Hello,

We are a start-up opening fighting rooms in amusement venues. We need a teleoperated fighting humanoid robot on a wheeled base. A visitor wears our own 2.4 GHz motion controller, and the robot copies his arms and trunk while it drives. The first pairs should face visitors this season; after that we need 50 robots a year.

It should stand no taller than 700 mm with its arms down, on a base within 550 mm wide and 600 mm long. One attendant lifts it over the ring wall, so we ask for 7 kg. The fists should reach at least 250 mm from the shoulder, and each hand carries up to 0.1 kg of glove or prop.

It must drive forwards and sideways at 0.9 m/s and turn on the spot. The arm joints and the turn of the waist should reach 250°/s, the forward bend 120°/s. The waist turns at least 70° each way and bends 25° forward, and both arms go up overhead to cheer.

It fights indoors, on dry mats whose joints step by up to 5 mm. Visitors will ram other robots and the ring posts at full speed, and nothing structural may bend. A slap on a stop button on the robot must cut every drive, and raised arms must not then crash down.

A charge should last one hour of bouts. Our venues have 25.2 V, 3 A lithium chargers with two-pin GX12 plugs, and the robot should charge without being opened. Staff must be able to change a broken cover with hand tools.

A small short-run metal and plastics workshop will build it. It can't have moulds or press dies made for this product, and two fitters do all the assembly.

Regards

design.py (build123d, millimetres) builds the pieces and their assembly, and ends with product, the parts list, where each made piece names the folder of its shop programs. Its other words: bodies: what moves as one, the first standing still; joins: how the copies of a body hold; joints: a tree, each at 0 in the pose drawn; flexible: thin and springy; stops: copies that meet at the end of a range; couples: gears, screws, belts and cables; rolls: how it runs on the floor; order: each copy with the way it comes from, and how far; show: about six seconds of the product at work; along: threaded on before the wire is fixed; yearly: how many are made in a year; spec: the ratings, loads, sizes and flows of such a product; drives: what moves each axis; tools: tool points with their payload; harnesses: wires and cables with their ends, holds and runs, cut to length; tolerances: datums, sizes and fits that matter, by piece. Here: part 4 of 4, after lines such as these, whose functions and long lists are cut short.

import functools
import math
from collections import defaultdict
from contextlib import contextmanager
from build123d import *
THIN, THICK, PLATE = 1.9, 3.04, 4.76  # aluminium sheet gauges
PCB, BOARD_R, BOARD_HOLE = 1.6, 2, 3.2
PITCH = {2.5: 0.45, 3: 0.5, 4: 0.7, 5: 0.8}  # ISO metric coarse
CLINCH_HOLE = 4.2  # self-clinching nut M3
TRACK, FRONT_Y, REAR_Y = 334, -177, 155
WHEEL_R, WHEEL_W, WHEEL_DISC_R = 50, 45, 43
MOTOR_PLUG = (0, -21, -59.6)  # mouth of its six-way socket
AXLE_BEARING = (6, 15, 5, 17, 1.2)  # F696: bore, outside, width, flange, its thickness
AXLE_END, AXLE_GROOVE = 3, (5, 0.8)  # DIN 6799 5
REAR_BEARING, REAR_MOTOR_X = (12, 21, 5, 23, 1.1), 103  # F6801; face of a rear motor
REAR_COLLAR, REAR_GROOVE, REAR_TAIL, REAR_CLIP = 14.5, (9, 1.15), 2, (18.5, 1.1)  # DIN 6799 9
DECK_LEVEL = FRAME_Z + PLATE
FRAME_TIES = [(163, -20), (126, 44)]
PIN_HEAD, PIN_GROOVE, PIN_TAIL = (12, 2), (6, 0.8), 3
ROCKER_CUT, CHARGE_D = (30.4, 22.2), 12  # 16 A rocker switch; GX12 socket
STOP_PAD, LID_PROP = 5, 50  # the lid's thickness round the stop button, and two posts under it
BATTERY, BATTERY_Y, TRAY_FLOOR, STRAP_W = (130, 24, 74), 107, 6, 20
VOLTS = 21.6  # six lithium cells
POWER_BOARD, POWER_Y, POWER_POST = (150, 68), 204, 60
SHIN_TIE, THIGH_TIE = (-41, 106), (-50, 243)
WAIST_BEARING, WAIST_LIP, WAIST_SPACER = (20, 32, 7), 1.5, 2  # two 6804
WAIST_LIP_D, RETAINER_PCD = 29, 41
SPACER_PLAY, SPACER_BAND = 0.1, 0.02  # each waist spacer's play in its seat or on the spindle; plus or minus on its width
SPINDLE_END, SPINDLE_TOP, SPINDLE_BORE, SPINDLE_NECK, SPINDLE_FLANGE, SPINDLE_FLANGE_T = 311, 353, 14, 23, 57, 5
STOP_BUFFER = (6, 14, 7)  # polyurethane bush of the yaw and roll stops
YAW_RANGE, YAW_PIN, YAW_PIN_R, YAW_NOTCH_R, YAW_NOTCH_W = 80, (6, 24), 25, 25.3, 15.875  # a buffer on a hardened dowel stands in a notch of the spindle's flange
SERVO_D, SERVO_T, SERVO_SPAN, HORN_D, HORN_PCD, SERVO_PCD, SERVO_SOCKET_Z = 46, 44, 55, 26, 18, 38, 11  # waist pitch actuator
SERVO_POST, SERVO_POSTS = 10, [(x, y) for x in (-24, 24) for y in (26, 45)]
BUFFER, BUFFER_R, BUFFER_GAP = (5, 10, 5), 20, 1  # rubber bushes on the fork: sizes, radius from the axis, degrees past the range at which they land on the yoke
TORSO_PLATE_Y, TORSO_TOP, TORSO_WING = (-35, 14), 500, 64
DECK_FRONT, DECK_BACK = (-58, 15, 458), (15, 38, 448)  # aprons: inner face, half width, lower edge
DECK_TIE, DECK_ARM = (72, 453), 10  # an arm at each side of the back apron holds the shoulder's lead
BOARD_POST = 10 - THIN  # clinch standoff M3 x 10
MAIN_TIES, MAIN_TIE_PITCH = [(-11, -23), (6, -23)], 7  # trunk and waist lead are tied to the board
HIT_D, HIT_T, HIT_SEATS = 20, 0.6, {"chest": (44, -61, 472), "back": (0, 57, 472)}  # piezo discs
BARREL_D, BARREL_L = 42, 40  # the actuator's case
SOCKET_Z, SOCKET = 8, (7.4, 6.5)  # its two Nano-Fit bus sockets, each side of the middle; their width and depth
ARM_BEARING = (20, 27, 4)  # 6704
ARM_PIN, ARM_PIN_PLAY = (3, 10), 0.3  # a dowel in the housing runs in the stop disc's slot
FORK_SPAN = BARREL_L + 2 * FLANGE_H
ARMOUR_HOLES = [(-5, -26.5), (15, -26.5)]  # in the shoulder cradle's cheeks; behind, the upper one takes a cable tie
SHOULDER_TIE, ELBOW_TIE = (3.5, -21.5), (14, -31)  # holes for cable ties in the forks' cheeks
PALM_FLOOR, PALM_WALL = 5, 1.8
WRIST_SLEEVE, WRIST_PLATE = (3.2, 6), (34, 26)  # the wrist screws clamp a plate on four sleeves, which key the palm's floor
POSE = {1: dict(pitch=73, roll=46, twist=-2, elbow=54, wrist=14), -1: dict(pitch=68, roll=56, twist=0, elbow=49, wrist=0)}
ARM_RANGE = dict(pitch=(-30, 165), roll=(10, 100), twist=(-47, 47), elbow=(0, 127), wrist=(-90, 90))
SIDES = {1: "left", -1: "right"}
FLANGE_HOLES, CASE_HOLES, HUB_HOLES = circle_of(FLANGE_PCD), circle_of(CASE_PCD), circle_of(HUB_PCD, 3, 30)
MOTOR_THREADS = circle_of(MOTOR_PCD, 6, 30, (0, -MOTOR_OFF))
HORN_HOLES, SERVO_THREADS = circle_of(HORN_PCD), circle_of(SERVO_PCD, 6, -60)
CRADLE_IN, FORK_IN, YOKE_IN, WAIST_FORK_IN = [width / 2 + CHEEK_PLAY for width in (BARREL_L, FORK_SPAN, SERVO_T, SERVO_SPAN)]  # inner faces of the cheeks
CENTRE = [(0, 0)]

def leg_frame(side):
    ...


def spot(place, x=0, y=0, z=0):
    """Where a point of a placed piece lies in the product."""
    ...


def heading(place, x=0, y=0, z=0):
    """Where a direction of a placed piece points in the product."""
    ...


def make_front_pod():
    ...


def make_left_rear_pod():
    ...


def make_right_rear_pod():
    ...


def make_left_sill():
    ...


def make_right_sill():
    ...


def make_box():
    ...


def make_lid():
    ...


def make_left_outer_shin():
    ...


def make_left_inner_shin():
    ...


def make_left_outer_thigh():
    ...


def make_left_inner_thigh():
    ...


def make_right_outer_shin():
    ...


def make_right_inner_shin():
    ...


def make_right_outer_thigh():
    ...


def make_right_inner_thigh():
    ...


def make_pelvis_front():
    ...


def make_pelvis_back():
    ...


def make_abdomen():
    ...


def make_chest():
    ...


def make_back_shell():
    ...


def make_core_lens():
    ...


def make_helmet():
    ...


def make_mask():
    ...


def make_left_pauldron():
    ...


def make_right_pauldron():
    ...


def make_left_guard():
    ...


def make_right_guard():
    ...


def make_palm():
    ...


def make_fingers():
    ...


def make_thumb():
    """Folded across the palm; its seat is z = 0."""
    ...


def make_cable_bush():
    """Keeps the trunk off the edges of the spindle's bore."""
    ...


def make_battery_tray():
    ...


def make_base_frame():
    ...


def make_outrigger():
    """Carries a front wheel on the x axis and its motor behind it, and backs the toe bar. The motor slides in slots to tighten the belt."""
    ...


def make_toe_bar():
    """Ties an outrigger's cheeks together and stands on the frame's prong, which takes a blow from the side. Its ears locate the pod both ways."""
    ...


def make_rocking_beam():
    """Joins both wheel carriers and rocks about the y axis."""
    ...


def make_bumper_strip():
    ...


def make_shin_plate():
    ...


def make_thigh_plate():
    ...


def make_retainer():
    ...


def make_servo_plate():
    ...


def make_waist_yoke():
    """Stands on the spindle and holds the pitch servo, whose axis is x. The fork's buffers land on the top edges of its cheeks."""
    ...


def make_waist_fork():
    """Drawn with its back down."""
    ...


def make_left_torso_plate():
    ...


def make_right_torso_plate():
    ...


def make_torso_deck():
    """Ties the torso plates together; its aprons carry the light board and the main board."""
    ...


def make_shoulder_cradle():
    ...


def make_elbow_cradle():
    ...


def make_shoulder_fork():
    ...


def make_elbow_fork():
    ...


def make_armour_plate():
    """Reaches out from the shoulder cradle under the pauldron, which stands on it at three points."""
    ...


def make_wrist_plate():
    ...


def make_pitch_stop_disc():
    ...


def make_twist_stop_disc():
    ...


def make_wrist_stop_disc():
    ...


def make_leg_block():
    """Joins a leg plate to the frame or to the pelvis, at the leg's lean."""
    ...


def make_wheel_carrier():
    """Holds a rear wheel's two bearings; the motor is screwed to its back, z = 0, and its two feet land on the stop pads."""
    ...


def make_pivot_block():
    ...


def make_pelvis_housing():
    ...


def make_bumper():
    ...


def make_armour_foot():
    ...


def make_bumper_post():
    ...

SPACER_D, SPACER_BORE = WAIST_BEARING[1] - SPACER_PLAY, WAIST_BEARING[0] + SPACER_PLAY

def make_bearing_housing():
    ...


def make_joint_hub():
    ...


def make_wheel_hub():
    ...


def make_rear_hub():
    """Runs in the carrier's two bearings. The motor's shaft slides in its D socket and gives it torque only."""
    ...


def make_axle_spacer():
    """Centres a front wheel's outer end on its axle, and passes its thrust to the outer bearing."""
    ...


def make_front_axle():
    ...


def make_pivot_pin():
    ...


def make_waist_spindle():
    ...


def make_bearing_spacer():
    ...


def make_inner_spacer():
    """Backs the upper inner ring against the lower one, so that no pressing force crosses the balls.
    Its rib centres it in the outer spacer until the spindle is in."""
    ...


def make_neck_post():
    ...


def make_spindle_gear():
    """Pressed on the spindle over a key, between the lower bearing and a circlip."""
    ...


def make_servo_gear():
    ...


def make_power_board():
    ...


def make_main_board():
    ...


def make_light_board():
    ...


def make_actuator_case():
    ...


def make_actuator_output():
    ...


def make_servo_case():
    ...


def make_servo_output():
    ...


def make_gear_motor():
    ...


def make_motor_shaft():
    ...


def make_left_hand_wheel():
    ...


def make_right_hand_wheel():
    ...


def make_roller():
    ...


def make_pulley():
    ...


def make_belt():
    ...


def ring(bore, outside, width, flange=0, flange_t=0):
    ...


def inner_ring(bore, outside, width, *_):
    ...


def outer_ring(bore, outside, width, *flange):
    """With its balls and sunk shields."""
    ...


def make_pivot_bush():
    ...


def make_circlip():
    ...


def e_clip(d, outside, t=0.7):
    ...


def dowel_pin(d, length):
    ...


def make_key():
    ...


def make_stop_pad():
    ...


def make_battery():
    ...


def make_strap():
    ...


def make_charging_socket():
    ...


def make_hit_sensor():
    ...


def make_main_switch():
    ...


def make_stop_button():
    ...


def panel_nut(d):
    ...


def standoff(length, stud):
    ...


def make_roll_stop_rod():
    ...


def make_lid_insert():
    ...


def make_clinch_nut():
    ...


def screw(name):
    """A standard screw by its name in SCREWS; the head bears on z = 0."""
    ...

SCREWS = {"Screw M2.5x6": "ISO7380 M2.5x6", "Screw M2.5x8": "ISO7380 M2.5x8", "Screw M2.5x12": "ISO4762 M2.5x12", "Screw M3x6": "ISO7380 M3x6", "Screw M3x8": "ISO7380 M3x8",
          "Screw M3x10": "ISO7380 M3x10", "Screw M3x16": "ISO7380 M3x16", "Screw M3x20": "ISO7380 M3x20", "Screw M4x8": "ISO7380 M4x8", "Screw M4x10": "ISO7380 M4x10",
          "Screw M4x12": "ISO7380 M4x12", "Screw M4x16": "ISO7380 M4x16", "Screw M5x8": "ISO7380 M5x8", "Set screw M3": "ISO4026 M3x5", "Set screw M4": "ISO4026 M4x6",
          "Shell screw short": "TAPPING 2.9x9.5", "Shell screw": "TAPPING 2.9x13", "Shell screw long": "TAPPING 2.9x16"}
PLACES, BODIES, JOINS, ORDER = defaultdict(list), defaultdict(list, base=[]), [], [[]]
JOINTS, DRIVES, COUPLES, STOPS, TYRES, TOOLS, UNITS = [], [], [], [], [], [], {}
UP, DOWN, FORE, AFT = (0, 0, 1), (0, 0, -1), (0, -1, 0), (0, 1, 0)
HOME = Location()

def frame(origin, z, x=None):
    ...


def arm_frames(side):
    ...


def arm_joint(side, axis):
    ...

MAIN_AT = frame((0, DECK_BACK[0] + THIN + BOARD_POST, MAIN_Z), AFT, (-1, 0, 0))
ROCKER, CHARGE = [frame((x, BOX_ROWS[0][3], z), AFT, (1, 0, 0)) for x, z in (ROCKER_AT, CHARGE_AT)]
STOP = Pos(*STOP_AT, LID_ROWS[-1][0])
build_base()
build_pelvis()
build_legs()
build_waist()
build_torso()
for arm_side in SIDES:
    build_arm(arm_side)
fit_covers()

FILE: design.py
# ================================================================ wiring
# Supply rails
#   VBAT  21.6 V (19 to 25.2) from the battery: 12 A fuse, AWG16. The charging socket feeds it through a 4 A fuse and a diode, from a 25.2 V 3 A charger.
#   VS    VBAT behind the 16 A main switch, which breaks the whole current.
#   VM    VS behind a relay and a soft-starting transistor in series. Each hangs on its own contact of the stop button; the controller tests both at every start,
#         and closes them again only on the operator's command. All drives hang on VM with no converter, so braking current goes back into the battery.
#         The relay drops at a stop, and when the controller reads under 18 V. Its changeover contact then lays VM on a 2.2 ohm resistor,
#         so the motors brake themselves: the wheels stop, and arms and waist sink slowly.
#         Four H-bridges, 0.65 A rated and limited to 1.4 A each; 2 A fuse for waist yaw; 8 A fuse for the trunk (AWG18, 10 A contacts),
#         and behind it 2 A for waist pitch and 3.5 A for each arm (AWG20, 22 and 24 outward, 6 A contacts).
#         At rated torque and speed an actuator draws 0.45 A, at the shoulder 0.65, in the waist 0.75 and 0.9: 2.65 A an arm, 9.7 A the whole robot.
#         Each driver limits its intake to 1.2 A, and falls back to its rating after 2 s.
#   VL    VS behind a 1 A fuse, for stop circuit, lamp and controllers; it stays on during a stop, and has its own wire in the trunk.
#   3.3 V from a 1 A step-down module on each board: wheel controller and encoders (0.1 A); radio controller and inertial sensor (0.35 A).
#   A bout averages 65 W (arms and waist 42, wheels 20, logic 3); four fifths of the pack's 97 Wh last 1.2 hours.
# Loads and inputs
#   front wheel motors and encoders   power board J7, J10   right and left loom
#   rear wheel motors and encoders    power board J8, J9    rear motor leads
#   main switch, stop button          power board J2, J3    their leads; either one cuts all drives
#   charging socket                   power board J4        its lead; the pack's own board balances the cells and watches their temperature
#   waist yaw servo                   power board J6        right loom, up the right leg
#   main board                        power board J5        left loom, up the left leg and through the waist spindle
#   waist pitch servo                 main board J2         waist lead
#   five actuators of each arm        main board J3, J4     a chain of five leads
#   chest light, two hit sensors      main board J5 to J7   their leads
# Data lines, each one wire with its own pull-up
#   LINK     between the two controllers only, in the trunk. Both run on VL, so the command to close VM arrives while the drives are dead.
#   BUS      from the main board to waist pitch and both arms; YAW_BUS from the power board to the yaw servo. Neither is used until VM is up.
# Servos and actuators have driver and encoder inside. Their gears turn backward under a blow. There are no holding brakes and no fans.
HARNESSES = []
MOTOR_WIRES = [("{}_M1", "AWG24 silicone red", 0.65), ("GND", "AWG26 silicone black", 0.02), ("{}_A", "AWG26 silicone yellow", 0.01),
               ("{}_B", "AWG26 silicone green", 0.01), ("+3V3", "AWG26 silicone blue", 0.02), ("{}_M2", "AWG24 silicone white", 0.65)]


def harness(name, after, ends, runs, wires, holds=None):
    HARNESSES.append({"name": name, "after": after, "ends": ends, "holds": holds or {}, "runs": runs, "wires": wires})


def pin_to_pin(start, end, wires):
    return [[net, f"{start}.{pin}", f"{end}.{pin}", size, amps] for pin, (net, size, amps) in enumerate(wires, 1)]


def covered(cover, *via):
    return {"via": via, "cover": cover}


def lead(name, after, start, end, via, wires, holds=None, cover="twisted"):
    harness(name, after, {"a": start, "b": end}, [covered(cover, "a", *via, "b")], pin_to_pin("a", "b", wires), holds)


def on_board(board, ref):
    return {"board": f"{board} board-1", "ref": ref, "keyed": "by a label on the plug, with the reference that is printed beside its socket"}


def on_unit(name, plug, mouth, out, row):
    (case, _), at = UNITS[name]
    return {"on": case, "by": plug, "at": spot(at, *mouth), "out": heading(at, *out), "row": heading(at, *row)}


def on_motor(name):
    return on_unit(name, "JST PH 6", MOTOR_PLUG, (0, -1, 0), (1, 0, 0))


def on_actuator(name, socket, d=BARREL_D, socket_z=SOCKET_Z):
    return {**on_unit(name, "Nano-Fit 3", (d / 2, 0, socket * socket_z), (1, 0, 0), (0, 1, 0)), "keyed": "both sockets lie on one bus, so either will do"}


def tie(copy, at, along):
    return {"tie": copy, "at": at, "along": along}


def bus_wires(supply, amps, size="AWG24", bus="BUS"):
    return [("GND", f"{size} silicone black", amps), (supply, f"{size} silicone black", amps), (bus, "AWG24 silicone black", 0.01)]


def motor_wires(end, side):
    return [(net.format(end + SIDES[side][0].upper()), size, amps) for net, size, amps in MOTOR_WIRES]


def pair(nets, size, amps):
    return [(net, f"{size} silicone {'black' if net in ('GND', 'DIM') else 'red'}", amps) for net in nets]


def wire_side(side):
    """The rear motor's lead, and the loom that serves the front motor and climbs the leg: on the left to the main board, on the right to the yaw servo."""
    def points(*places):
        return [(side * x, y, z) for x, y, z in places]

    def in_leg(x, y, z):
        return spot(leg_frame(side), side * x, y, z)

    left, hand, copy = side > 0, SIDES[side], 1 + (side < 0)
    lead(f"Rear {hand} motor", "Power board-1", on_board("Power", "J9" if left else "J8"), on_motor(f"rear {hand} wheel"), [90, *points((38, 172, 120), (42, 160, 118), (REAR_MOTOR_X + MOTOR_PLUG[2], REAR_Y, 95))], motor_wires("R", side))
    lift, upward = 3.2 if left else 2.6, heading(leg_frame(side), z=1)
    spar, sill = points((*FRAME_TIES[0], DECK_LEVEL + 2.4), (*FRAME_TIES[1], DECK_LEVEL + lift + 0.8))
    holds = {"fork": {"at": points((77, 128, 103))[0], "along": (0, -0.8, -0.6)}, "sill": tie("Base frame-1", sill, FORE), "spar": tie("Base frame-1", spar, FORE),
             "shin": tie(f"Shin plate-{copy}", in_leg(-PLATE - lift, *SHIN_TIE), upward), "thigh": tie(f"Thigh plate-{copy}", in_leg(-lift, *THIGH_TIE), upward)}
    ends = {"bridge": on_board("Power", "J10" if left else "J7"), "motor": on_motor(f"front {hand} wheel"), "bus": on_board("Power", "J5" if left else "J6")}
    hip = [in_leg(-18, -36, 266), *points((22, -12, 285))]
    if left:
        ends["top"] = {**on_board("Main", "J1"), "fitted_in_place": True}
        holds["board"] = tie("Main board-1", spot(MAIN_AT, *MAIN_TIES[0], PCB + 5.4), UP)
        last = ["thigh", 290, *hip, (4, -2, 294), (0, 0, SPINDLE_END), (0, 0, SPINDLE_TOP), (4, 10, 370), (12, 27, 384), (19, 32, 415), "board", 7.2, "top"]
        bus = [("TRUNK", "AWG18 silicone red", 6.05), ("GND", "AWG18 silicone black", 6.15), ("LINK", "AWG22 silicone grey", 0.01), ("VL", "AWG22 silicone orange", 0.1)]
    else:
        ends["top"], last, bus = on_actuator("waist yaw", -1), covered("braid", "thigh", 95, *hip, "top"), bus_wires("YAW_VM", 0.9, bus="YAW_BUS")
    runs = [["bridge", 68, *points((62, 166, 120)), "fork"], ["bus", 110, *points((70, 204, 126), (77, 170, 116)), "fork"],
            covered("braid", "fork", 145, *points((78, 112, 88), (79, 94, 54), (90, 82, 43), (108, 75, 42)), "sill"),
            covered("braid", "sill", 80, "spar"), covered("braid", "spar", 130, *points((167, -52, 60), (165, -72, 85), (146, -92, 92)), "motor"),
            covered("braid", "sill", 138, *points((118, 18, 41)), in_leg(-7, -32, 42), "shin"),
            covered("braid", "shin", 145, in_leg(-8, -42, 180), "thigh"), last]
    harness(f"{hand.capitalize()} loom", "@deck", ends, runs, pin_to_pin("bridge", "motor", motor_wires("F", side)) + pin_to_pin("bus", "top", bus), holds)


def wire_box():
    battery = {"on": "Battery-1", "by": "lead", "at": (20 - BATTERY[0] / 2, BATTERY_Y, DECK_LEVEL + TRAY_FLOOR + BATTERY[2]), "out": UP, "row": (1, 0, 0)}
    charge = {"on": "Charging socket-1", "by": "solder", "at": spot(CHARGE, z=-14), "out": FORE, "row": (1, 0, 0), "pitch": 4.4}
    rocker = {"on": "Main switch-1", "by": "spade 6.3", "at": spot(ROCKER, z=-18), "out": FORE, "row": (1, 0, 0), "pitch": 11}
    stop = {"on": "Stop button-1", "by": "solder", "at": spot(STOP, z=-32), "out": DOWN, "row": (1, 0, 0), "pitch": 3.4}
    lead("Battery lead", "Power board-1", battery, on_board("Power", "J1"), [105, (-42, 116, 134), (-32, 142, 140), (-21, 168, 134)], pair(("GND", "VBAT"), "AWG16", 9.7))
    lead("Main switch lead", "Main switch-1", on_board("Power", "J2"), rocker, [115, (2, 178, 142), (-26, 182, 142), (-46, 190, 126)], pair(("VS", "FUSED"), "AWG16", 9.7))
    lead("Charging lead", "Main switch-1", on_board("Power", "J4"), charge, [50, (40, 208, 122), (48, 222, 120)], pair(("CHARGE", "GND"), "AWG20", 3))
    lead("Stop lead", "Main switch-1", on_board("Power", "J3"), stop, [115, (31, 206, 130), (14, 196, 136), (-4, 202, 120), (-2, 220, 110)], pair(("VL", "COIL", "ON", "ARMED"), "AWG26", 0.02))


def wire_torso():
    lead("Waist lead", "@waist fork", {**on_board("Main", "J2"), "after": "@deck"}, on_actuator("waist pitch", -1, SERVO_D, SERVO_SOCKET_Z),
         [11, "board", 135, (-16, 32, 420), (-12, 29, 386), (-12, 14, 368)], bus_wires("WAIST_VM", 0.75),
         {"board": {**tie("Main board-1", spot(MAIN_AT, *MAIN_TIES[1], PCB + 2.5), DOWN), "after": "@deck"}})
    lead("Light lead", "@deck", on_board("Main", "J5"), on_board("Light", "J1"), [40, "deck", 72, (18, -44, 504), (10, -63, 501)], pair(("LAMP", "DIM"), "AWG26", 0.03),
         {"deck": {"by": "tape", "on": "Torso deck-1", "at": (25, -20, TORSO_TOP + THIN + 1.2), "along": FORE}})
    ways = [("J6", AFT, [148, (46, -48, 462), (46, -30, 446), (46, 5, 444), (40, 36, 446), (28, 45, 455)]), ("J7", FORE, [90, (-4, 47, 480), (-16, 46, 494), (-27, 48, 482), (-23, 47, 464)])]
    for copy, ((name, seat), (ref, out, via)) in enumerate(zip(HIT_SEATS.items(), ways), 1):
        disc = {"on": f"Hit sensor-{copy}", "by": "lead", "at": spot(frame(seat, out), z=HIT_T), "out": out, "row": (1, 0, 0)}
        lead(f"Hit lead {name}", "@chest", disc, on_board("Main", ref), via, pair((f"{name.upper()}_HIT", "GND"), "AWG28", 0.01))


def wire_arm(side):
    """A chain from the main board to the wrist; its loops hang under shoulder and elbow."""
    def on(link, *places):
        return [spot(link, side * x, y, z) for x, y, z in places]

    def tied(piece, link, at, along):
        return {"tie": tie(f"{piece}-{copy}", on(link, at)[0], heading(link, *along))}

    shoulder, upper, elbow, forearm, _ = arm_frames(side)
    copy, edge, cheek = 1 + (side < 0), BARREL_D / 2 + 2.4, FORK_IN + THIN
    ways = [[60, *on(HOME, (42, 47, 472), (52, 32, 470))],
            [23, "deck", 150, *on(HOME, (77, 16, 433), (94, 6, 422), (116, 0, 423), (128, 16, 440)), *on(shoulder, (-32, 40, 24)), "tie", 66, *on(shoulder, (-17, 7, 32), (-6, -5, 38))],
            [88, *on(shoulder, (0, 18, 36), (0, 33, 22)), "tie", 38, *on(upper, (0, 35, -37))],
            [80, *on(upper, (-4, 38, -66)), "tie", 116, *on(forearm, (-18, 40, 28), (-10, 44, 6))],
            [68, *on(forearm, (7, 34, -12), (2, 34, -38))]]
    holds = [None, tied("Shoulder cradle", shoulder, (ARMOUR_HOLES[1][1], CRADLE_IN + THIN / 2, edge), (0.6 * side, -0.8, 0)), tied("Shoulder fork", upper, (0, cheek + 2, SHOULDER_TIE[1]), DOWN),
             tied("Elbow fork", elbow, (THIN / 2 - cheek, edge, -ELBOW_TIE[1]), DOWN), None]
    holds[1]["deck"] = tie("Torso deck-1", (side * DECK_TIE[0], DECK_BACK[0] + THIN + 2, DECK_TIE[1]), DOWN)
    start = on_board("Main", "J3" if side > 0 else "J4")
    loads = [(2.65, "AWG20"), (2, "AWG22"), (1.35, "AWG24"), (0.9, "AWG24"), (0.45, "AWG24")]
    for axis, socket, way, hold, load in zip(ARM_RANGE, (-1, -side, -1, -side, -1), ways, holds, loads):
        name = arm_joint(side, axis)
        lead(f"{name.capitalize()} lead", f"Thumb-{copy}", start, on_actuator(name, socket), way, bus_wires(f"{SIDES[side].upper()}_VM", *load), hold, "braid")
        start = on_actuator(name, -socket)


wire_box()
wire_torso()
for wired_side in SIDES:
    wire_side(wired_side)
    wire_arm(wired_side)


def copies(piece, shape):
    return [at * shape for at in PLACES[piece]]


if __name__ == "__main__":
    assembly = Compound(children=[
        *copies("Front pod", make_front_pod()),  # Front pod
        *copies("Left rear pod", make_left_rear_pod()),  # Left rear pod
        *copies("Right rear pod", make_right_rear_pod()),  # Right rear pod
        *copies("Chest", make_chest()),  # Chest
        *copies("Back shell", make_back_shell()),  # Back shell
        *copies("Helmet", make_helmet()),  # Helmet
        *copies("Left pauldron", make_left_pauldron()),  # Left pauldron
        *copies("Right pauldron", make_right_pauldron()),  # Right pauldron
        *copies("Left guard", make_left_guard()),  # Left guard
        *copies("Right guard", make_right_guard()),  # Right guard
        *copies("Palm", make_palm()),  # Palm
        *copies("Left sill", make_left_sill()),  # Left sill
        *copies("Right sill", make_right_sill()),  # Right sill
        *copies("Box", make_box()),  # Box
        *copies("Lid", make_lid()),  # Lid
        *copies("Battery tray", make_battery_tray()),  # Battery tray
        *copies("Left outer shin", make_left_outer_shin()),  # Left outer shin
        *copies("Left inner shin", make_left_inner_shin()),  # Left inner shin
        *copies("Right outer shin", make_right_outer_shin()),  # Right outer shin
        *copies("Right inner shin", make_right_inner_shin()),  # Right inner shin
        *copies("Left outer thigh", make_left_outer_thigh()),  # Left outer thigh
        *copies("Left inner thigh", make_left_inner_thigh()),  # Left inner thigh
        *copies("Right outer thigh", make_right_outer_thigh()),  # Right outer thigh
        *copies("Right inner thigh", make_right_inner_thigh()),  # Right inner thigh
        *copies("Pelvis front", make_pelvis_front()),  # Pelvis front
        *copies("Pelvis back", make_pelvis_back()),  # Pelvis back
        *copies("Abdomen", make_abdomen()),  # Abdomen
        *copies("Mask", make_mask()),  # Mask
        *copies("Fingers", make_fingers()),  # Fingers
        *copies("Thumb", make_thumb()),  # Thumb
        *copies("Core lens", make_core_lens()),  # Core lens
        *copies("Outrigger", make_outrigger()),  # Outrigger
        *copies("Retainer", make_retainer()),  # Retainer
        *copies("Servo plate", make_servo_plate()),  # Servo plate
        *copies("Waist yoke", make_waist_yoke()),  # Waist yoke
        *copies("Waist fork", make_waist_fork()),  # Waist fork
        *copies("Left torso plate", make_left_torso_plate()),  # Left torso plate
        *copies("Right torso plate", make_right_torso_plate()),  # Right torso plate
        *copies("Torso deck", make_torso_deck()),  # Torso deck
        *copies("Shoulder cradle", make_shoulder_cradle()),  # Shoulder cradle
        *copies("Elbow cradle", make_elbow_cradle()),  # Elbow cradle
        *copies("Shoulder fork", make_shoulder_fork()),  # Shoulder fork
        *copies("Elbow fork", make_elbow_fork()),  # Elbow fork
        *copies("Pitch stop disc", make_pitch_stop_disc()),  # Pitch stop disc
        *copies("Twist stop disc", make_twist_stop_disc()),  # Twist stop disc
        *copies("Wrist stop disc", make_wrist_stop_disc()),  # Wrist stop disc
        *copies("Base frame", make_base_frame()),  # Base frame
        *copies("Shin plate", make_shin_plate()),  # Shin plate
        *copies("Thigh plate", make_thigh_plate()),  # Thigh plate
        *copies("Leg block", make_leg_block()),  # Leg block
        *copies("Pivot block", make_pivot_block()),  # Pivot block
        *copies("Pelvis housing", make_pelvis_housing()),  # Pelvis housing
        *copies("Joint hub", make_joint_hub()),  # Joint hub
        *copies("Bearing spacer", make_bearing_spacer()),  # Bearing spacer
        *copies("Rocking beam", make_rocking_beam()),  # Rocking beam
        *copies("Cable bush", make_cable_bush()),  # Cable bush
        *copies("Bearing housing", make_bearing_housing()),  # Bearing housing
        *copies("Neck post", make_neck_post()),  # Neck post
        *copies("Wheel hub", make_wheel_hub()),  # Wheel hub
        *copies("Front axle", make_front_axle()),  # Front axle
        *copies("Pivot pin", make_pivot_pin()),  # Pivot pin
        *copies("Waist spindle", make_waist_spindle()),  # Waist spindle
        *copies("Spindle gear", make_spindle_gear()),  # Spindle gear
        *copies("Servo gear", make_servo_gear()),  # Servo gear
        *copies("Power board", make_power_board()),  # Power board
        *copies("Main board", make_main_board()),  # Main board
        *copies("Light board", make_light_board()),  # Light board
        *copies("Toe bar", make_toe_bar()),  # Toe bar
        *copies("Axle spacer", make_axle_spacer()),  # Axle spacer
        *copies("Wheel carrier", make_wheel_carrier()),  # Wheel carrier
        *copies("Rear hub", make_rear_hub()),  # Rear hub
        *copies("Bumper", make_bumper()),  # Bumper
        *copies("Bumper post", make_bumper_post()),  # Bumper post
        *copies("Bumper strip", make_bumper_strip()),  # Bumper strip
        *copies("Armour plate", make_armour_plate()),  # Armour plate
        *copies("Armour foot", make_armour_foot()),  # Armour foot
        *copies("Wrist plate", make_wrist_plate()),  # Wrist plate
        *copies("Inner spacer", make_inner_spacer()),  # Inner spacer
        *copies("Actuator", make_actuator_case()),  # Actuator
        *copies("Actuator flanges", make_actuator_output()),  # Actuator flanges
        *copies("Shoulder actuator", make_actuator_case()),  # Shoulder actuator
        *copies("Shoulder actuator flanges", make_actuator_output()),  # Shoulder actuator flanges
        *copies("Yaw servo", make_actuator_case()),  # Yaw servo
        *copies("Yaw servo horns", make_actuator_output()),  # Yaw servo horns
        *copies("Pitch servo", make_servo_case()),  # Pitch servo
        *copies("Pitch servo horns", make_servo_output()),  # Pitch servo horns
        *copies("Gear motor", make_gear_motor()),  # Gear motor
        *copies("Motor shaft", make_motor_shaft()),  # Motor shaft
        *copies("Left hand wheel", make_left_hand_wheel()),  # Left hand wheel
        *copies("Right hand wheel", make_right_hand_wheel()),  # Right hand wheel
        *copies("Roller", make_roller()),  # Roller
        *copies("Pulley", make_pulley()),  # Pulley
        *copies("Belt", make_belt()),  # Belt
        *copies("Axle bearing outer ring", outer_ring(*AXLE_BEARING)),  # Axle bearing outer ring
        *copies("Axle bearing inner ring", inner_ring(*AXLE_BEARING)),  # Axle bearing inner ring
        *copies("Rear bearing outer ring", outer_ring(*REAR_BEARING)),  # Rear bearing outer ring
        *copies("Rear bearing inner ring", inner_ring(*REAR_BEARING)),  # Rear bearing inner ring
        *copies("Waist bearing outer ring", outer_ring(*WAIST_BEARING)),  # Waist bearing outer ring
        *copies("Waist bearing inner ring", inner_ring(*WAIST_BEARING)),  # Waist bearing inner ring
        *copies("Arm bearing outer ring", outer_ring(*ARM_BEARING)),  # Arm bearing outer ring
        *copies("Arm bearing inner ring", inner_ring(*ARM_BEARING)),  # Arm bearing inner ring
        *copies("Pivot bush", make_pivot_bush()),  # Pivot bush
        *copies("Circlip", make_circlip()),  # Circlip
        *copies("Pin clip", e_clip(PIN_GROOVE[0], 12)),  # Pin clip
        *copies("Axle clip", e_clip(AXLE_GROOVE[0], 11)),  # Axle clip
        *copies("Hub clip", e_clip(REAR_GROOVE[0], *REAR_CLIP)),  # Hub clip
        *copies("Stop pad", make_stop_pad()),  # Stop pad

        *copies("Battery", make_battery()),  # Battery
        *copies("Battery strap", make_strap()),  # Battery strap
        *copies("Waist buffer", ring(*BUFFER)),  # Waist buffer
        *copies("Stop buffer", ring(*STOP_BUFFER)),  # Stop buffer
        *copies("Gear key", make_key()),  # Gear key
        *copies("Roll stop rod", make_roll_stop_rod()),  # Roll stop rod
        *copies("Wrist sleeve", ring(*WRIST_SLEEVE, PALM_FLOOR)),  # Wrist sleeve
        *copies("Yaw stop pin", dowel_pin(*YAW_PIN)),  # Yaw stop pin
        *copies("Arm stop pin", dowel_pin(*ARM_PIN)),  # Arm stop pin
        *copies("Elbow stud", ring(3, CLINCH_HOLE, 6)),  # Elbow stud
        *copies("Charging socket", make_charging_socket()),  # Charging socket
        *copies("Socket nut", panel_nut(CHARGE_D)),  # Socket nut
        *copies("Main switch", make_main_switch()),  # Main switch
        *copies("Stop button", make_stop_button()),  # Stop button
        *copies("Button nut", panel_nut(19)),  # Button nut
        *copies("Tall standoff", standoff(POWER_POST, 0)),  # Tall standoff
        *copies("Servo standoff", standoff(SERVO_POST, 6)),  # Servo standoff
        *copies("Lid prop", standoff(LID_PROP, 6)),  # Lid prop
        *copies("Board standoff", ring(3, CLINCH_HOLE, BOARD_POST + THIN)),  # Board standoff
        *copies("Clinch nut", make_clinch_nut()),  # Clinch nut
        *copies("Lid insert", make_lid_insert()),  # Lid insert
        *copies("Hit sensor", make_hit_sensor()),  # Hit sensor
        *copies("Screw M2.5x6", screw("Screw M2.5x6")),  # Screw M2.5x6
        *copies("Screw M2.5x8", screw("Screw M2.5x8")),  # Screw M2.5x8
        *copies("Screw M2.5x12", screw("Screw M2.5x12")),  # Screw M2.5x12
        *copies("Screw M3x6", screw("Screw M3x6")),  # Screw M3x6
        *copies("Screw M3x8", screw("Screw M3x8")),  # Screw M3x8
        *copies("Screw M3x10", screw("Screw M3x10")),  # Screw M3x10
        *copies("Screw M3x16", screw("Screw M3x16")),  # Screw M3x16
        *copies("Screw M3x20", screw("Screw M3x20")),  # Screw M3x20
        *copies("Screw M4x8", screw("Screw M4x8")),  # Screw M4x8
        *copies("Screw M4x10", screw("Screw M4x10")),  # Screw M4x10
        *copies("Screw M4x12", screw("Screw M4x12")),  # Screw M4x12
        *copies("Screw M4x16", screw("Screw M4x16")),  # Screw M4x16
        *copies("Screw M5x8", screw("Screw M5x8")),  # Screw M5x8
        *copies("Set screw M3", screw("Set screw M3")),  # Set screw M3
        *copies("Set screw M4", screw("Set screw M4")),  # Set screw M4
        *copies("Shell screw short", screw("Shell screw short")),  # Shell screw short
        *copies("Shell screw", screw("Shell screw")),  # Shell screw
        *copies("Shell screw long", screw("Shell screw long")),  # Shell screw long
    ])


def threads(d, points, start, end, male=False):
    return [{"male": male, "d": d, "pitch": PITCH.get(d, 1), "from": [x, y, start], "to": [x, y, end]} for x, y in points]


def on_both_faces(d, points, width, depth):
    return [thread for side in SIDES for thread in threads(d, points, side * width / 2, side * (width / 2 - depth))]


def arms(**angles):
    return {arm_joint(side, axis): (angle[side < 0] if isinstance(angle, tuple) else angle) - POSE[side][axis] for side in SIDES for axis, angle in angles.items()}


RESIN, SHEET, BAR, STRONG_BAR, STAINLESS = "resin", "aluminium 5052-H32", "aluminium 6061-T6", "aluminium 7075-T6", "stainless steel 303"
ARMOUR = "ABS"  # all shells: any of them may be struck
ANODISED = "#2e2926 anodised"
DARK, GREY, SILVER, VIOLET = "#504c46 paint", "#7d7a70 paint", "#e6e5df paint", "#b98cf0 plastic"
# The units below are specifications to buy to; the sizes, mounting holes and ratings of actuator and servos are those of their class
ACTUATOR_UNIT = "joint actuator 42 x 40, brushless, planetary gear 1:12, magnetic encoder and bus driver, 24 V, 1 N m rated, 2.5 N m peak"
SHOULDER_UNIT = "joint actuator 42 x 40, brushless, steel planetary gear 1:20, magnetic encoder and bus driver, 24 V, 1.6 N m rated, 4 N m peak"
PITCH_UNIT = "joint actuator 46 x 44, brushless, steel planetary gear 1:50, both flanges on ball races, magnetic encoder and bus driver, 24 V, 4 N m rated, 10 N m peak"
MOTOR_UNIT = "gear motor 37 mm, 24 V, 1:44, 261 rpm, 0.43 N m rated, 0.86 N m stall, encoder"
WHEEL_UNIT = "mecanum wheel 100 x 45, PA66 centre, 9 TPU rollers"
STOP_UNIT = "latching stop button 19 mm, 2 NC, 30 V 3 A, with nut"
CHARGE_UNIT = "GX12 panel socket, 2 pins, 125 V 5 A, with nut"

product = {
    "name": "Teleoperated fighting humanoid on a mecanum base",
    "yearly": 50,
    "pieces": {
        "Front pod": {"folder": "front_pod", "material": ARMOUR, "finish": DARK},
        "Left rear pod": {"folder": "left_rear_pod", "material": ARMOUR, "finish": DARK},
        "Right rear pod": {"folder": "right_rear_pod", "material": ARMOUR, "finish": DARK},
        "Chest": {"folder": "chest", "material": ARMOUR, "finish": DARK},
        "Back shell": {"folder": "back_shell", "material": ARMOUR, "finish": DARK},
        "Helmet": {"folder": "helmet", "material": ARMOUR, "finish": DARK},
        "Left pauldron": {"folder": "left_pauldron", "material": ARMOUR, "finish": DARK},
        "Right pauldron": {"folder": "right_pauldron", "material": ARMOUR, "finish": DARK},
        "Left guard": {"folder": "left_guard", "material": ARMOUR, "finish": DARK},
        "Right guard": {"folder": "right_guard", "material": ARMOUR, "finish": DARK},
        "Palm": {"folder": "palm", "material": ARMOUR, "finish": DARK},
        "Left sill": {"folder": "left_sill", "material": ARMOUR, "finish": DARK},
        "Right sill": {"folder": "right_sill", "material": ARMOUR, "finish": DARK},
        "Box": {"folder": "box", "material": ARMOUR, "finish": DARK},
        "Lid": {"folder": "lid", "material": ARMOUR, "finish": DARK},
        "Battery tray": {"folder": "battery_tray", "material": ARMOUR, "finish": DARK},
        "Left outer shin": {"folder": "left_outer_shin", "material": ARMOUR, "finish": SILVER},
        "Left inner shin": {"folder": "left_inner_shin", "material": ARMOUR, "finish": SILVER},
        "Right outer shin": {"folder": "right_outer_shin", "material": ARMOUR, "finish": SILVER},
        "Right inner shin": {"folder": "right_inner_shin", "material": ARMOUR, "finish": SILVER},
        "Left outer thigh": {"folder": "left_outer_thigh", "material": ARMOUR, "finish": SILVER},
        "Left inner thigh": {"folder": "left_inner_thigh", "material": ARMOUR, "finish": SILVER},
        "Right outer thigh": {"folder": "right_outer_thigh", "material": ARMOUR, "finish": SILVER},
        "Right inner thigh": {"folder": "right_inner_thigh", "material": ARMOUR, "finish": SILVER},
        "Pelvis front": {"folder": "pelvis_front", "material": ARMOUR, "finish": SILVER},
        "Pelvis back": {"folder": "pelvis_back", "material": ARMOUR, "finish": SILVER},
        "Abdomen": {"folder": "abdomen", "material": ARMOUR, "finish": SILVER},
        "Mask": {"folder": "mask", "material": ARMOUR, "finish": SILVER},
        "Fingers": {"folder": "fingers", "material": ARMOUR, "finish": GREY},
        "Thumb": {"folder": "thumb", "material": ARMOUR, "finish": GREY},
        "Core lens": {"folder": "core_lens", "material": RESIN, "finish": VIOLET},
        "Outrigger": {"folder": "outrigger", "material": SHEET, "finish": "aluminium"},
        "Retainer": {"folder": "retainer", "material": SHEET, "finish": "aluminium"},
        "Servo plate": {"folder": "servo_plate", "material": SHEET, "finish": "aluminium"},
        "Waist yoke": {"folder": "waist_yoke", "material": SHEET, "finish": "aluminium"},
        "Waist fork": {"folder": "waist_fork", "material": SHEET, "finish": "aluminium"},
        "Left torso plate": {"folder": "left_torso_plate", "material": SHEET, "finish": "aluminium"},
        "Right torso plate": {"folder": "right_torso_plate", "material": SHEET, "finish": "aluminium"},
        "Torso deck": {"folder": "torso_deck", "material": SHEET, "finish": "aluminium"},
        "Shoulder cradle": {"folder": "shoulder_cradle", "material": SHEET, "finish": "aluminium"},
        "Elbow cradle": {"folder": "elbow_cradle", "material": SHEET, "finish": "aluminium"},
        "Shoulder fork": {"folder": "shoulder_fork", "material": SHEET, "finish": "aluminium"},
        "Elbow fork": {"folder": "elbow_fork", "material": SHEET, "finish": "aluminium"},
        "Pitch stop disc": {"folder": "pitch_stop_disc", "material": SHEET, "finish": ANODISED},
        "Twist stop disc": {"folder": "twist_stop_disc", "material": SHEET, "finish": ANODISED},
        "Wrist stop disc": {"folder": "wrist_stop_disc", "material": SHEET, "finish": ANODISED},
        "Base frame": {"folder": "base_frame", "material": BAR, "finish": "aluminium"},
        "Shin plate": {"folder": "shin_plate", "material": BAR, "finish": "aluminium"},
        "Thigh plate": {"folder": "thigh_plate", "material": BAR, "finish": "aluminium"},
        "Leg block": {"folder": "leg_block", "material": BAR, "finish": "aluminium"},
        "Pivot block": {"folder": "pivot_block", "material": BAR, "finish": "aluminium"},
        "Pelvis housing": {"folder": "pelvis_housing", "material": BAR, "finish": "aluminium"},
        "Joint hub": {"folder": "joint_hub", "material": BAR, "finish": "aluminium"},
        "Bearing spacer": {"folder": "bearing_spacer", "material": BAR, "finish": "aluminium"},
        "Rocking beam": {"folder": "rocking_beam", "material": SHEET, "finish": ANODISED},
        "Cable bush": {"folder": "cable_bush", "material": "ABS", "finish": "grey plastic"},
        "Bearing housing": {"folder": "bearing_housing", "material": BAR, "finish": ANODISED},
        "Neck post": {"folder": "neck_post", "material": BAR, "finish": ANODISED},
        "Wheel hub": {"folder": "wheel_hub", "material": BAR, "finish": "aluminium"},
        "Front axle": {"folder": "front_axle", "material": STAINLESS, "finish": "stainless steel"},
        "Pivot pin": {"folder": "pivot_pin", "material": STAINLESS, "finish": "stainless steel"},
        "Waist spindle": {"folder": "waist_spindle", "material": STRONG_BAR, "finish": "aluminium"},
        "Spindle gear": {"folder": "spindle_gear", "material": "steel C45", "finish": "blackened steel"},
        "Servo gear": {"folder": "servo_gear", "material": "steel C45", "finish": "blackened steel"},
        "Power board": {"folder": "power_board", "material": "FR4", "finish": "green plastic"},
        "Main board": {"folder": "main_board", "material": "FR4", "finish": "green plastic"},
        "Light board": {"folder": "light_board", "material": "FR4", "finish": "green plastic"},
        "Toe bar": {"folder": "toe_bar", "material": BAR, "finish": "aluminium"},
        "Axle spacer": {"folder": "axle_spacer", "material": BAR, "finish": "aluminium"},
        "Wheel carrier": {"folder": "wheel_carrier", "material": BAR, "finish": ANODISED},
        "Rear hub": {"folder": "rear_hub", "material": BAR, "finish": "aluminium"},
        "Bumper": {"folder": "bumper", "material": BAR, "finish": ANODISED},
        "Bumper post": {"folder": "bumper_post", "material": BAR, "finish": "aluminium"},
        "Bumper strip": {"folder": "bumper_strip", "material": "foam", "finish": "black rubber"},
        "Armour plate": {"folder": "armour_plate", "material": BAR, "finish": "aluminium"},
        "Armour foot": {"folder": "armour_foot", "material": BAR, "finish": "aluminium"},
        "Wrist plate": {"folder": "wrist_plate", "material": BAR, "finish": "aluminium"},
        "Inner spacer": {"folder": "inner_spacer", "material": BAR, "finish": "aluminium"},
        "Actuator": {"bought": ACTUATOR_UNIT, "material": "aluminium", "finish": ANODISED, "grams": 72, "threads": on_both_faces(2.5, CASE_HOLES, BARREL_L, 6)},
        "Actuator flanges": {"bought": ACTUATOR_UNIT, "material": "aluminium", "finish": "aluminium", "grams": 16, "threads": on_both_faces(3, FLANGE_HOLES, FORK_SPAN, 8)},
        **{name: {"bought": SHOULDER_UNIT, "material": "aluminium", "finish": ANODISED, "grams": 96, "threads": on_both_faces(2.5, CASE_HOLES, BARREL_L, 6)} for name in ("Shoulder actuator", "Yaw servo")},
        **{name: {"bought": SHOULDER_UNIT, "material": "aluminium", "finish": "aluminium", "grams": 16, "threads": on_both_faces(3, FLANGE_HOLES, FORK_SPAN, 8)}
           for name in ("Shoulder actuator flanges", "Yaw servo horns")},
        "Pitch servo": {"bought": PITCH_UNIT, "material": "aluminium", "finish": ANODISED, "grams": 170, "threads": on_both_faces(3, SERVO_THREADS, SERVO_T, 6)},
        "Pitch servo horns": {"bought": PITCH_UNIT, "material": "aluminium", "finish": "aluminium", "grams": 35, "threads": on_both_faces(4, HORN_HOLES, SERVO_SPAN, 8)},
        "Gear motor": {"bought": MOTOR_UNIT, "material": "steel", "finish": "zinc steel", "grams": 165, "threads": threads(3, MOTOR_THREADS, 0, -4)},
        "Motor shaft": {"bought": MOTOR_UNIT, "material": "steel", "finish": "steel", "grams": 7},
        "Left hand wheel": {"bought": WHEEL_UNIT, "material": "PA66 with brass inserts", "finish": "white plastic", "grams": 85, "threads": threads(3, HUB_HOLES, WHEEL_W / 2, WHEEL_W / 2 - 8)},
        "Right hand wheel": {"bought": WHEEL_UNIT, "material": "PA66 with brass inserts", "finish": "white plastic", "grams": 85, "threads": threads(3, HUB_HOLES, WHEEL_W / 2, WHEEL_W / 2 - 8)},
        "Roller": {"bought": WHEEL_UNIT, "material": "TPU", "finish": "black rubber", "grams": 9},
        "Pulley": {"bought": "timing pulley 3GT, 3 mm pitch, 20 teeth, 6 mm belt, bore 6", "material": "aluminium 6061", "finish": "aluminium", "grams": 9,
                   "threads": [{"male": False, "d": 3, "pitch": 0.5, "from": [0, 3, 3.5], "to": [0, 8, 3.5]}]},
        "Belt": {"bought": "timing belt round-tooth 3 mm, 6 wide, endless, 219 long, 73 teeth", "material": "rubber", "finish": "black rubber", "grams": 3.5},
        **{f"{kind} bearing {part} ring": {"bought": name, "material": "bearing steel", "finish": "ground steel"} for part in ("outer", "inner")
           for kind, name in (("Axle", "flanged ball bearing F696ZZ 6 x 15 x 5"), ("Rear", "flanged ball bearing F6801ZZ 12 x 21 x 5"),
                              ("Waist", "BEARING 6804"), ("Arm", "ball bearing 6704ZZ 20 x 27 x 4"))},
        "Pivot bush": {"bought": "flanged plain bush 8 x 10 x 10, flange 15, plastic", "material": "filled pa6 with solid lubricant", "finish": "dark grey plastic", "grams": 0.6},
        "Circlip": {"bought": "shaft circlip DIN 471 20 x 1.2, groove 19 x 1.3", "material": "spring steel", "finish": "black steel", "flexible": True},
        "Pin clip": {"bought": "DIN6799 6"},
        "Axle clip": {"bought": "DIN6799 5"},
        "Hub clip": {"bought": "DIN6799 9"},
        "Stop pad": {"bought": "FOOT 10x3"},
        "Battery": {"bought": "lithium battery pack 6S 21.6 V 4500 mAh of 21700 cells, with 25 A protection and balancing board, its thermistor and XT30 lead", "material": "cells in shrink sleeve", "finish": "blue plastic", "grams": 445},
        "Battery strap": {"bought": "hook-and-loop strap 20 x 250", "material": "fabric", "finish": "black fabric", "grams": 4, "flexible": True},
        "Waist buffer": {"bought": "polyurethane buffer bush 5 x 10 x 5, 90 Shore A", "material": "rubber", "finish": "black rubber", "grams": 0.4},
        "Stop buffer": {"bought": "polyurethane buffer bush 6 x 14 x 7, 95 Shore A", "material": "rubber", "finish": "black rubber", "grams": 1},
        "Yaw stop pin": {"bought": "hardened dowel pin 6 m6 x 24, steel, ISO 8734", "material": "bearing steel", "finish": "ground steel"},
        "Gear key": {"bought": "parallel key DIN6885 A 3 x 3 x 10, steel C45", "material": "steel C45", "finish": "bright steel", "grams": 0.66},
        "Roll stop rod": {"bought": "round standoff M3 x 40, outside 6, tapped at both ends, aluminium", "material": "aluminium", "finish": "aluminium",
                          "threads": threads(3, CENTRE, 0, 9) + threads(3, CENTRE, BARREL_L, BARREL_L - 9)},
        "Wrist sleeve": {"bought": "aluminium round spacer M3 x 5, plain, outside 6", "material": "aluminium", "finish": "aluminium", "grams": 0.27},
        "Arm stop pin": {"bought": "ISO2338 3x10"},
        "Elbow stud": {"bought": "STANDOFF M3x6"},
        "Charging socket": {"bought": CHARGE_UNIT, "material": "zinc", "finish": "nickel", "grams": 5, "threads": threads(CHARGE_D, CENTRE, -8, -0.5, True)},
        "Socket nut": {"bought": CHARGE_UNIT, "material": "brass", "finish": "nickel", "grams": 2, "threads": threads(CHARGE_D, CENTRE, 0, 3)},
        "Hit sensor": {"bought": "piezo disc 20 mm, with leads", "material": "brass", "finish": "brass", "grams": 1},
        "Main switch": {"bought": "rectangular rocker switch 32 x 25, cut-out 30.2 x 22.2, 1-pole, 16 A at 28 V DC", "material": "pa66", "finish": "black plastic", "grams": 13.5},
        "Stop button": {"bought": STOP_UNIT, "material": "pa6", "finish": "black plastic", "grams": 14, "threads": threads(19, CENTRE, -14, -0.5, True)},
        "Button nut": {"bought": STOP_UNIT, "material": "pa6", "finish": "black plastic", "grams": 1, "threads": threads(19, CENTRE, 0, 3)},
        "Tall standoff": {"bought": "hexagon standoff M3 x 60, 5.5 across flats, aluminium", "material": "aluminium", "finish": "aluminium",
                          "threads": threads(3, CENTRE, 0, 6) + threads(3, CENTRE, POWER_POST, POWER_POST - 6)},
        "Servo standoff": {"bought": "male-female hexagon standoff M3 x 10 + 6, 5.5 across flats, brass", "material": "brass", "finish": "brass",
                           "threads": threads(3, CENTRE, -0.75, -6, True) + threads(3, CENTRE, SERVO_POST, SERVO_POST - 6)},
        "Lid prop": {"bought": "male-female hexagon standoff M3 x 50 + 6, 5.5 across flats, aluminium", "material": "aluminium", "finish": "aluminium",
                     "threads": threads(3, CENTRE, -0.75, -6, True) + threads(3, CENTRE, LID_PROP, LID_PROP - 6)},
        "Board standoff": {"bought": "STANDOFF M3x10"},
        "Lid insert": {"bought": "INSERT M3x5.7"},
        "Clinch nut": {"bought": "CLINCH M3"},
        **{name: {"bought": standard} for name, standard in SCREWS.items()},
    },
    "bodies": dict(BODIES),
    "joins": JOINS,
    "joints": JOINTS,
    "stops": STOPS,
    "couples": COUPLES,
    "drives": DRIVES,
    "tools": TOOLS,
    "rolls": {"along": FORE, "wheels": TYRES},  # it also travels sideways and turns on the spot
    "harnesses": HARNESSES,
    "order": ORDER[0],
    "tolerances": {name: {"datums": [[r, 0, 0]], "features": [{"at": [r, 0, WAIST_SPACER], "place": SPACER_BAND}]}  # like widths keep preload off the waist bearings
                   for name, r in (("Bearing spacer", (SPACER_D + WAIST_LIP_D) / 4), ("Inner spacer", (SPINDLE_NECK + SPACER_BORE) / 4))},
    "show": [
        {"move": {"roll": 250, **arms(pitch=35, roll=12, twist=-15, elbow=115, wrist=60)}, "seconds": 1.3},
        {"move": {"waist yaw": -35, "waist pitch": 18, **arms(pitch=(105, 30), roll=(25, 12), twist=(0, -15), elbow=(5, 115), wrist=(0, 60))}, "seconds": 0.8},
        {"move": {"waist yaw": 45, "waist pitch": 22, **arms(pitch=(30, 110), roll=(12, 35), twist=(-15, 0), elbow=(115, 5), wrist=(60, 0))}, "seconds": 0.8},
        {"move": {"waist yaw": -25, "waist pitch": 5, **arms(pitch=(90, 30), roll=(60, 12), twist=(-45, -15), elbow=(85, 115), wrist=(-45, 60))}, "seconds": 0.8},
        {"move": {"roll": 100, "waist yaw": 0, "waist pitch": -12, **arms(pitch=160, roll=25, twist=20, elbow=20, wrist=0)}, "seconds": 1.3},
        {"move": {"roll": 0, "waist pitch": 0, **{arm_joint(side, axis): 0 for side in SIDES for axis in ARM_RANGE}}, "seconds": 1},
    ],
    "spec": {"grams": 7000, "volts": VOLTS, "run_hours": 1},
}
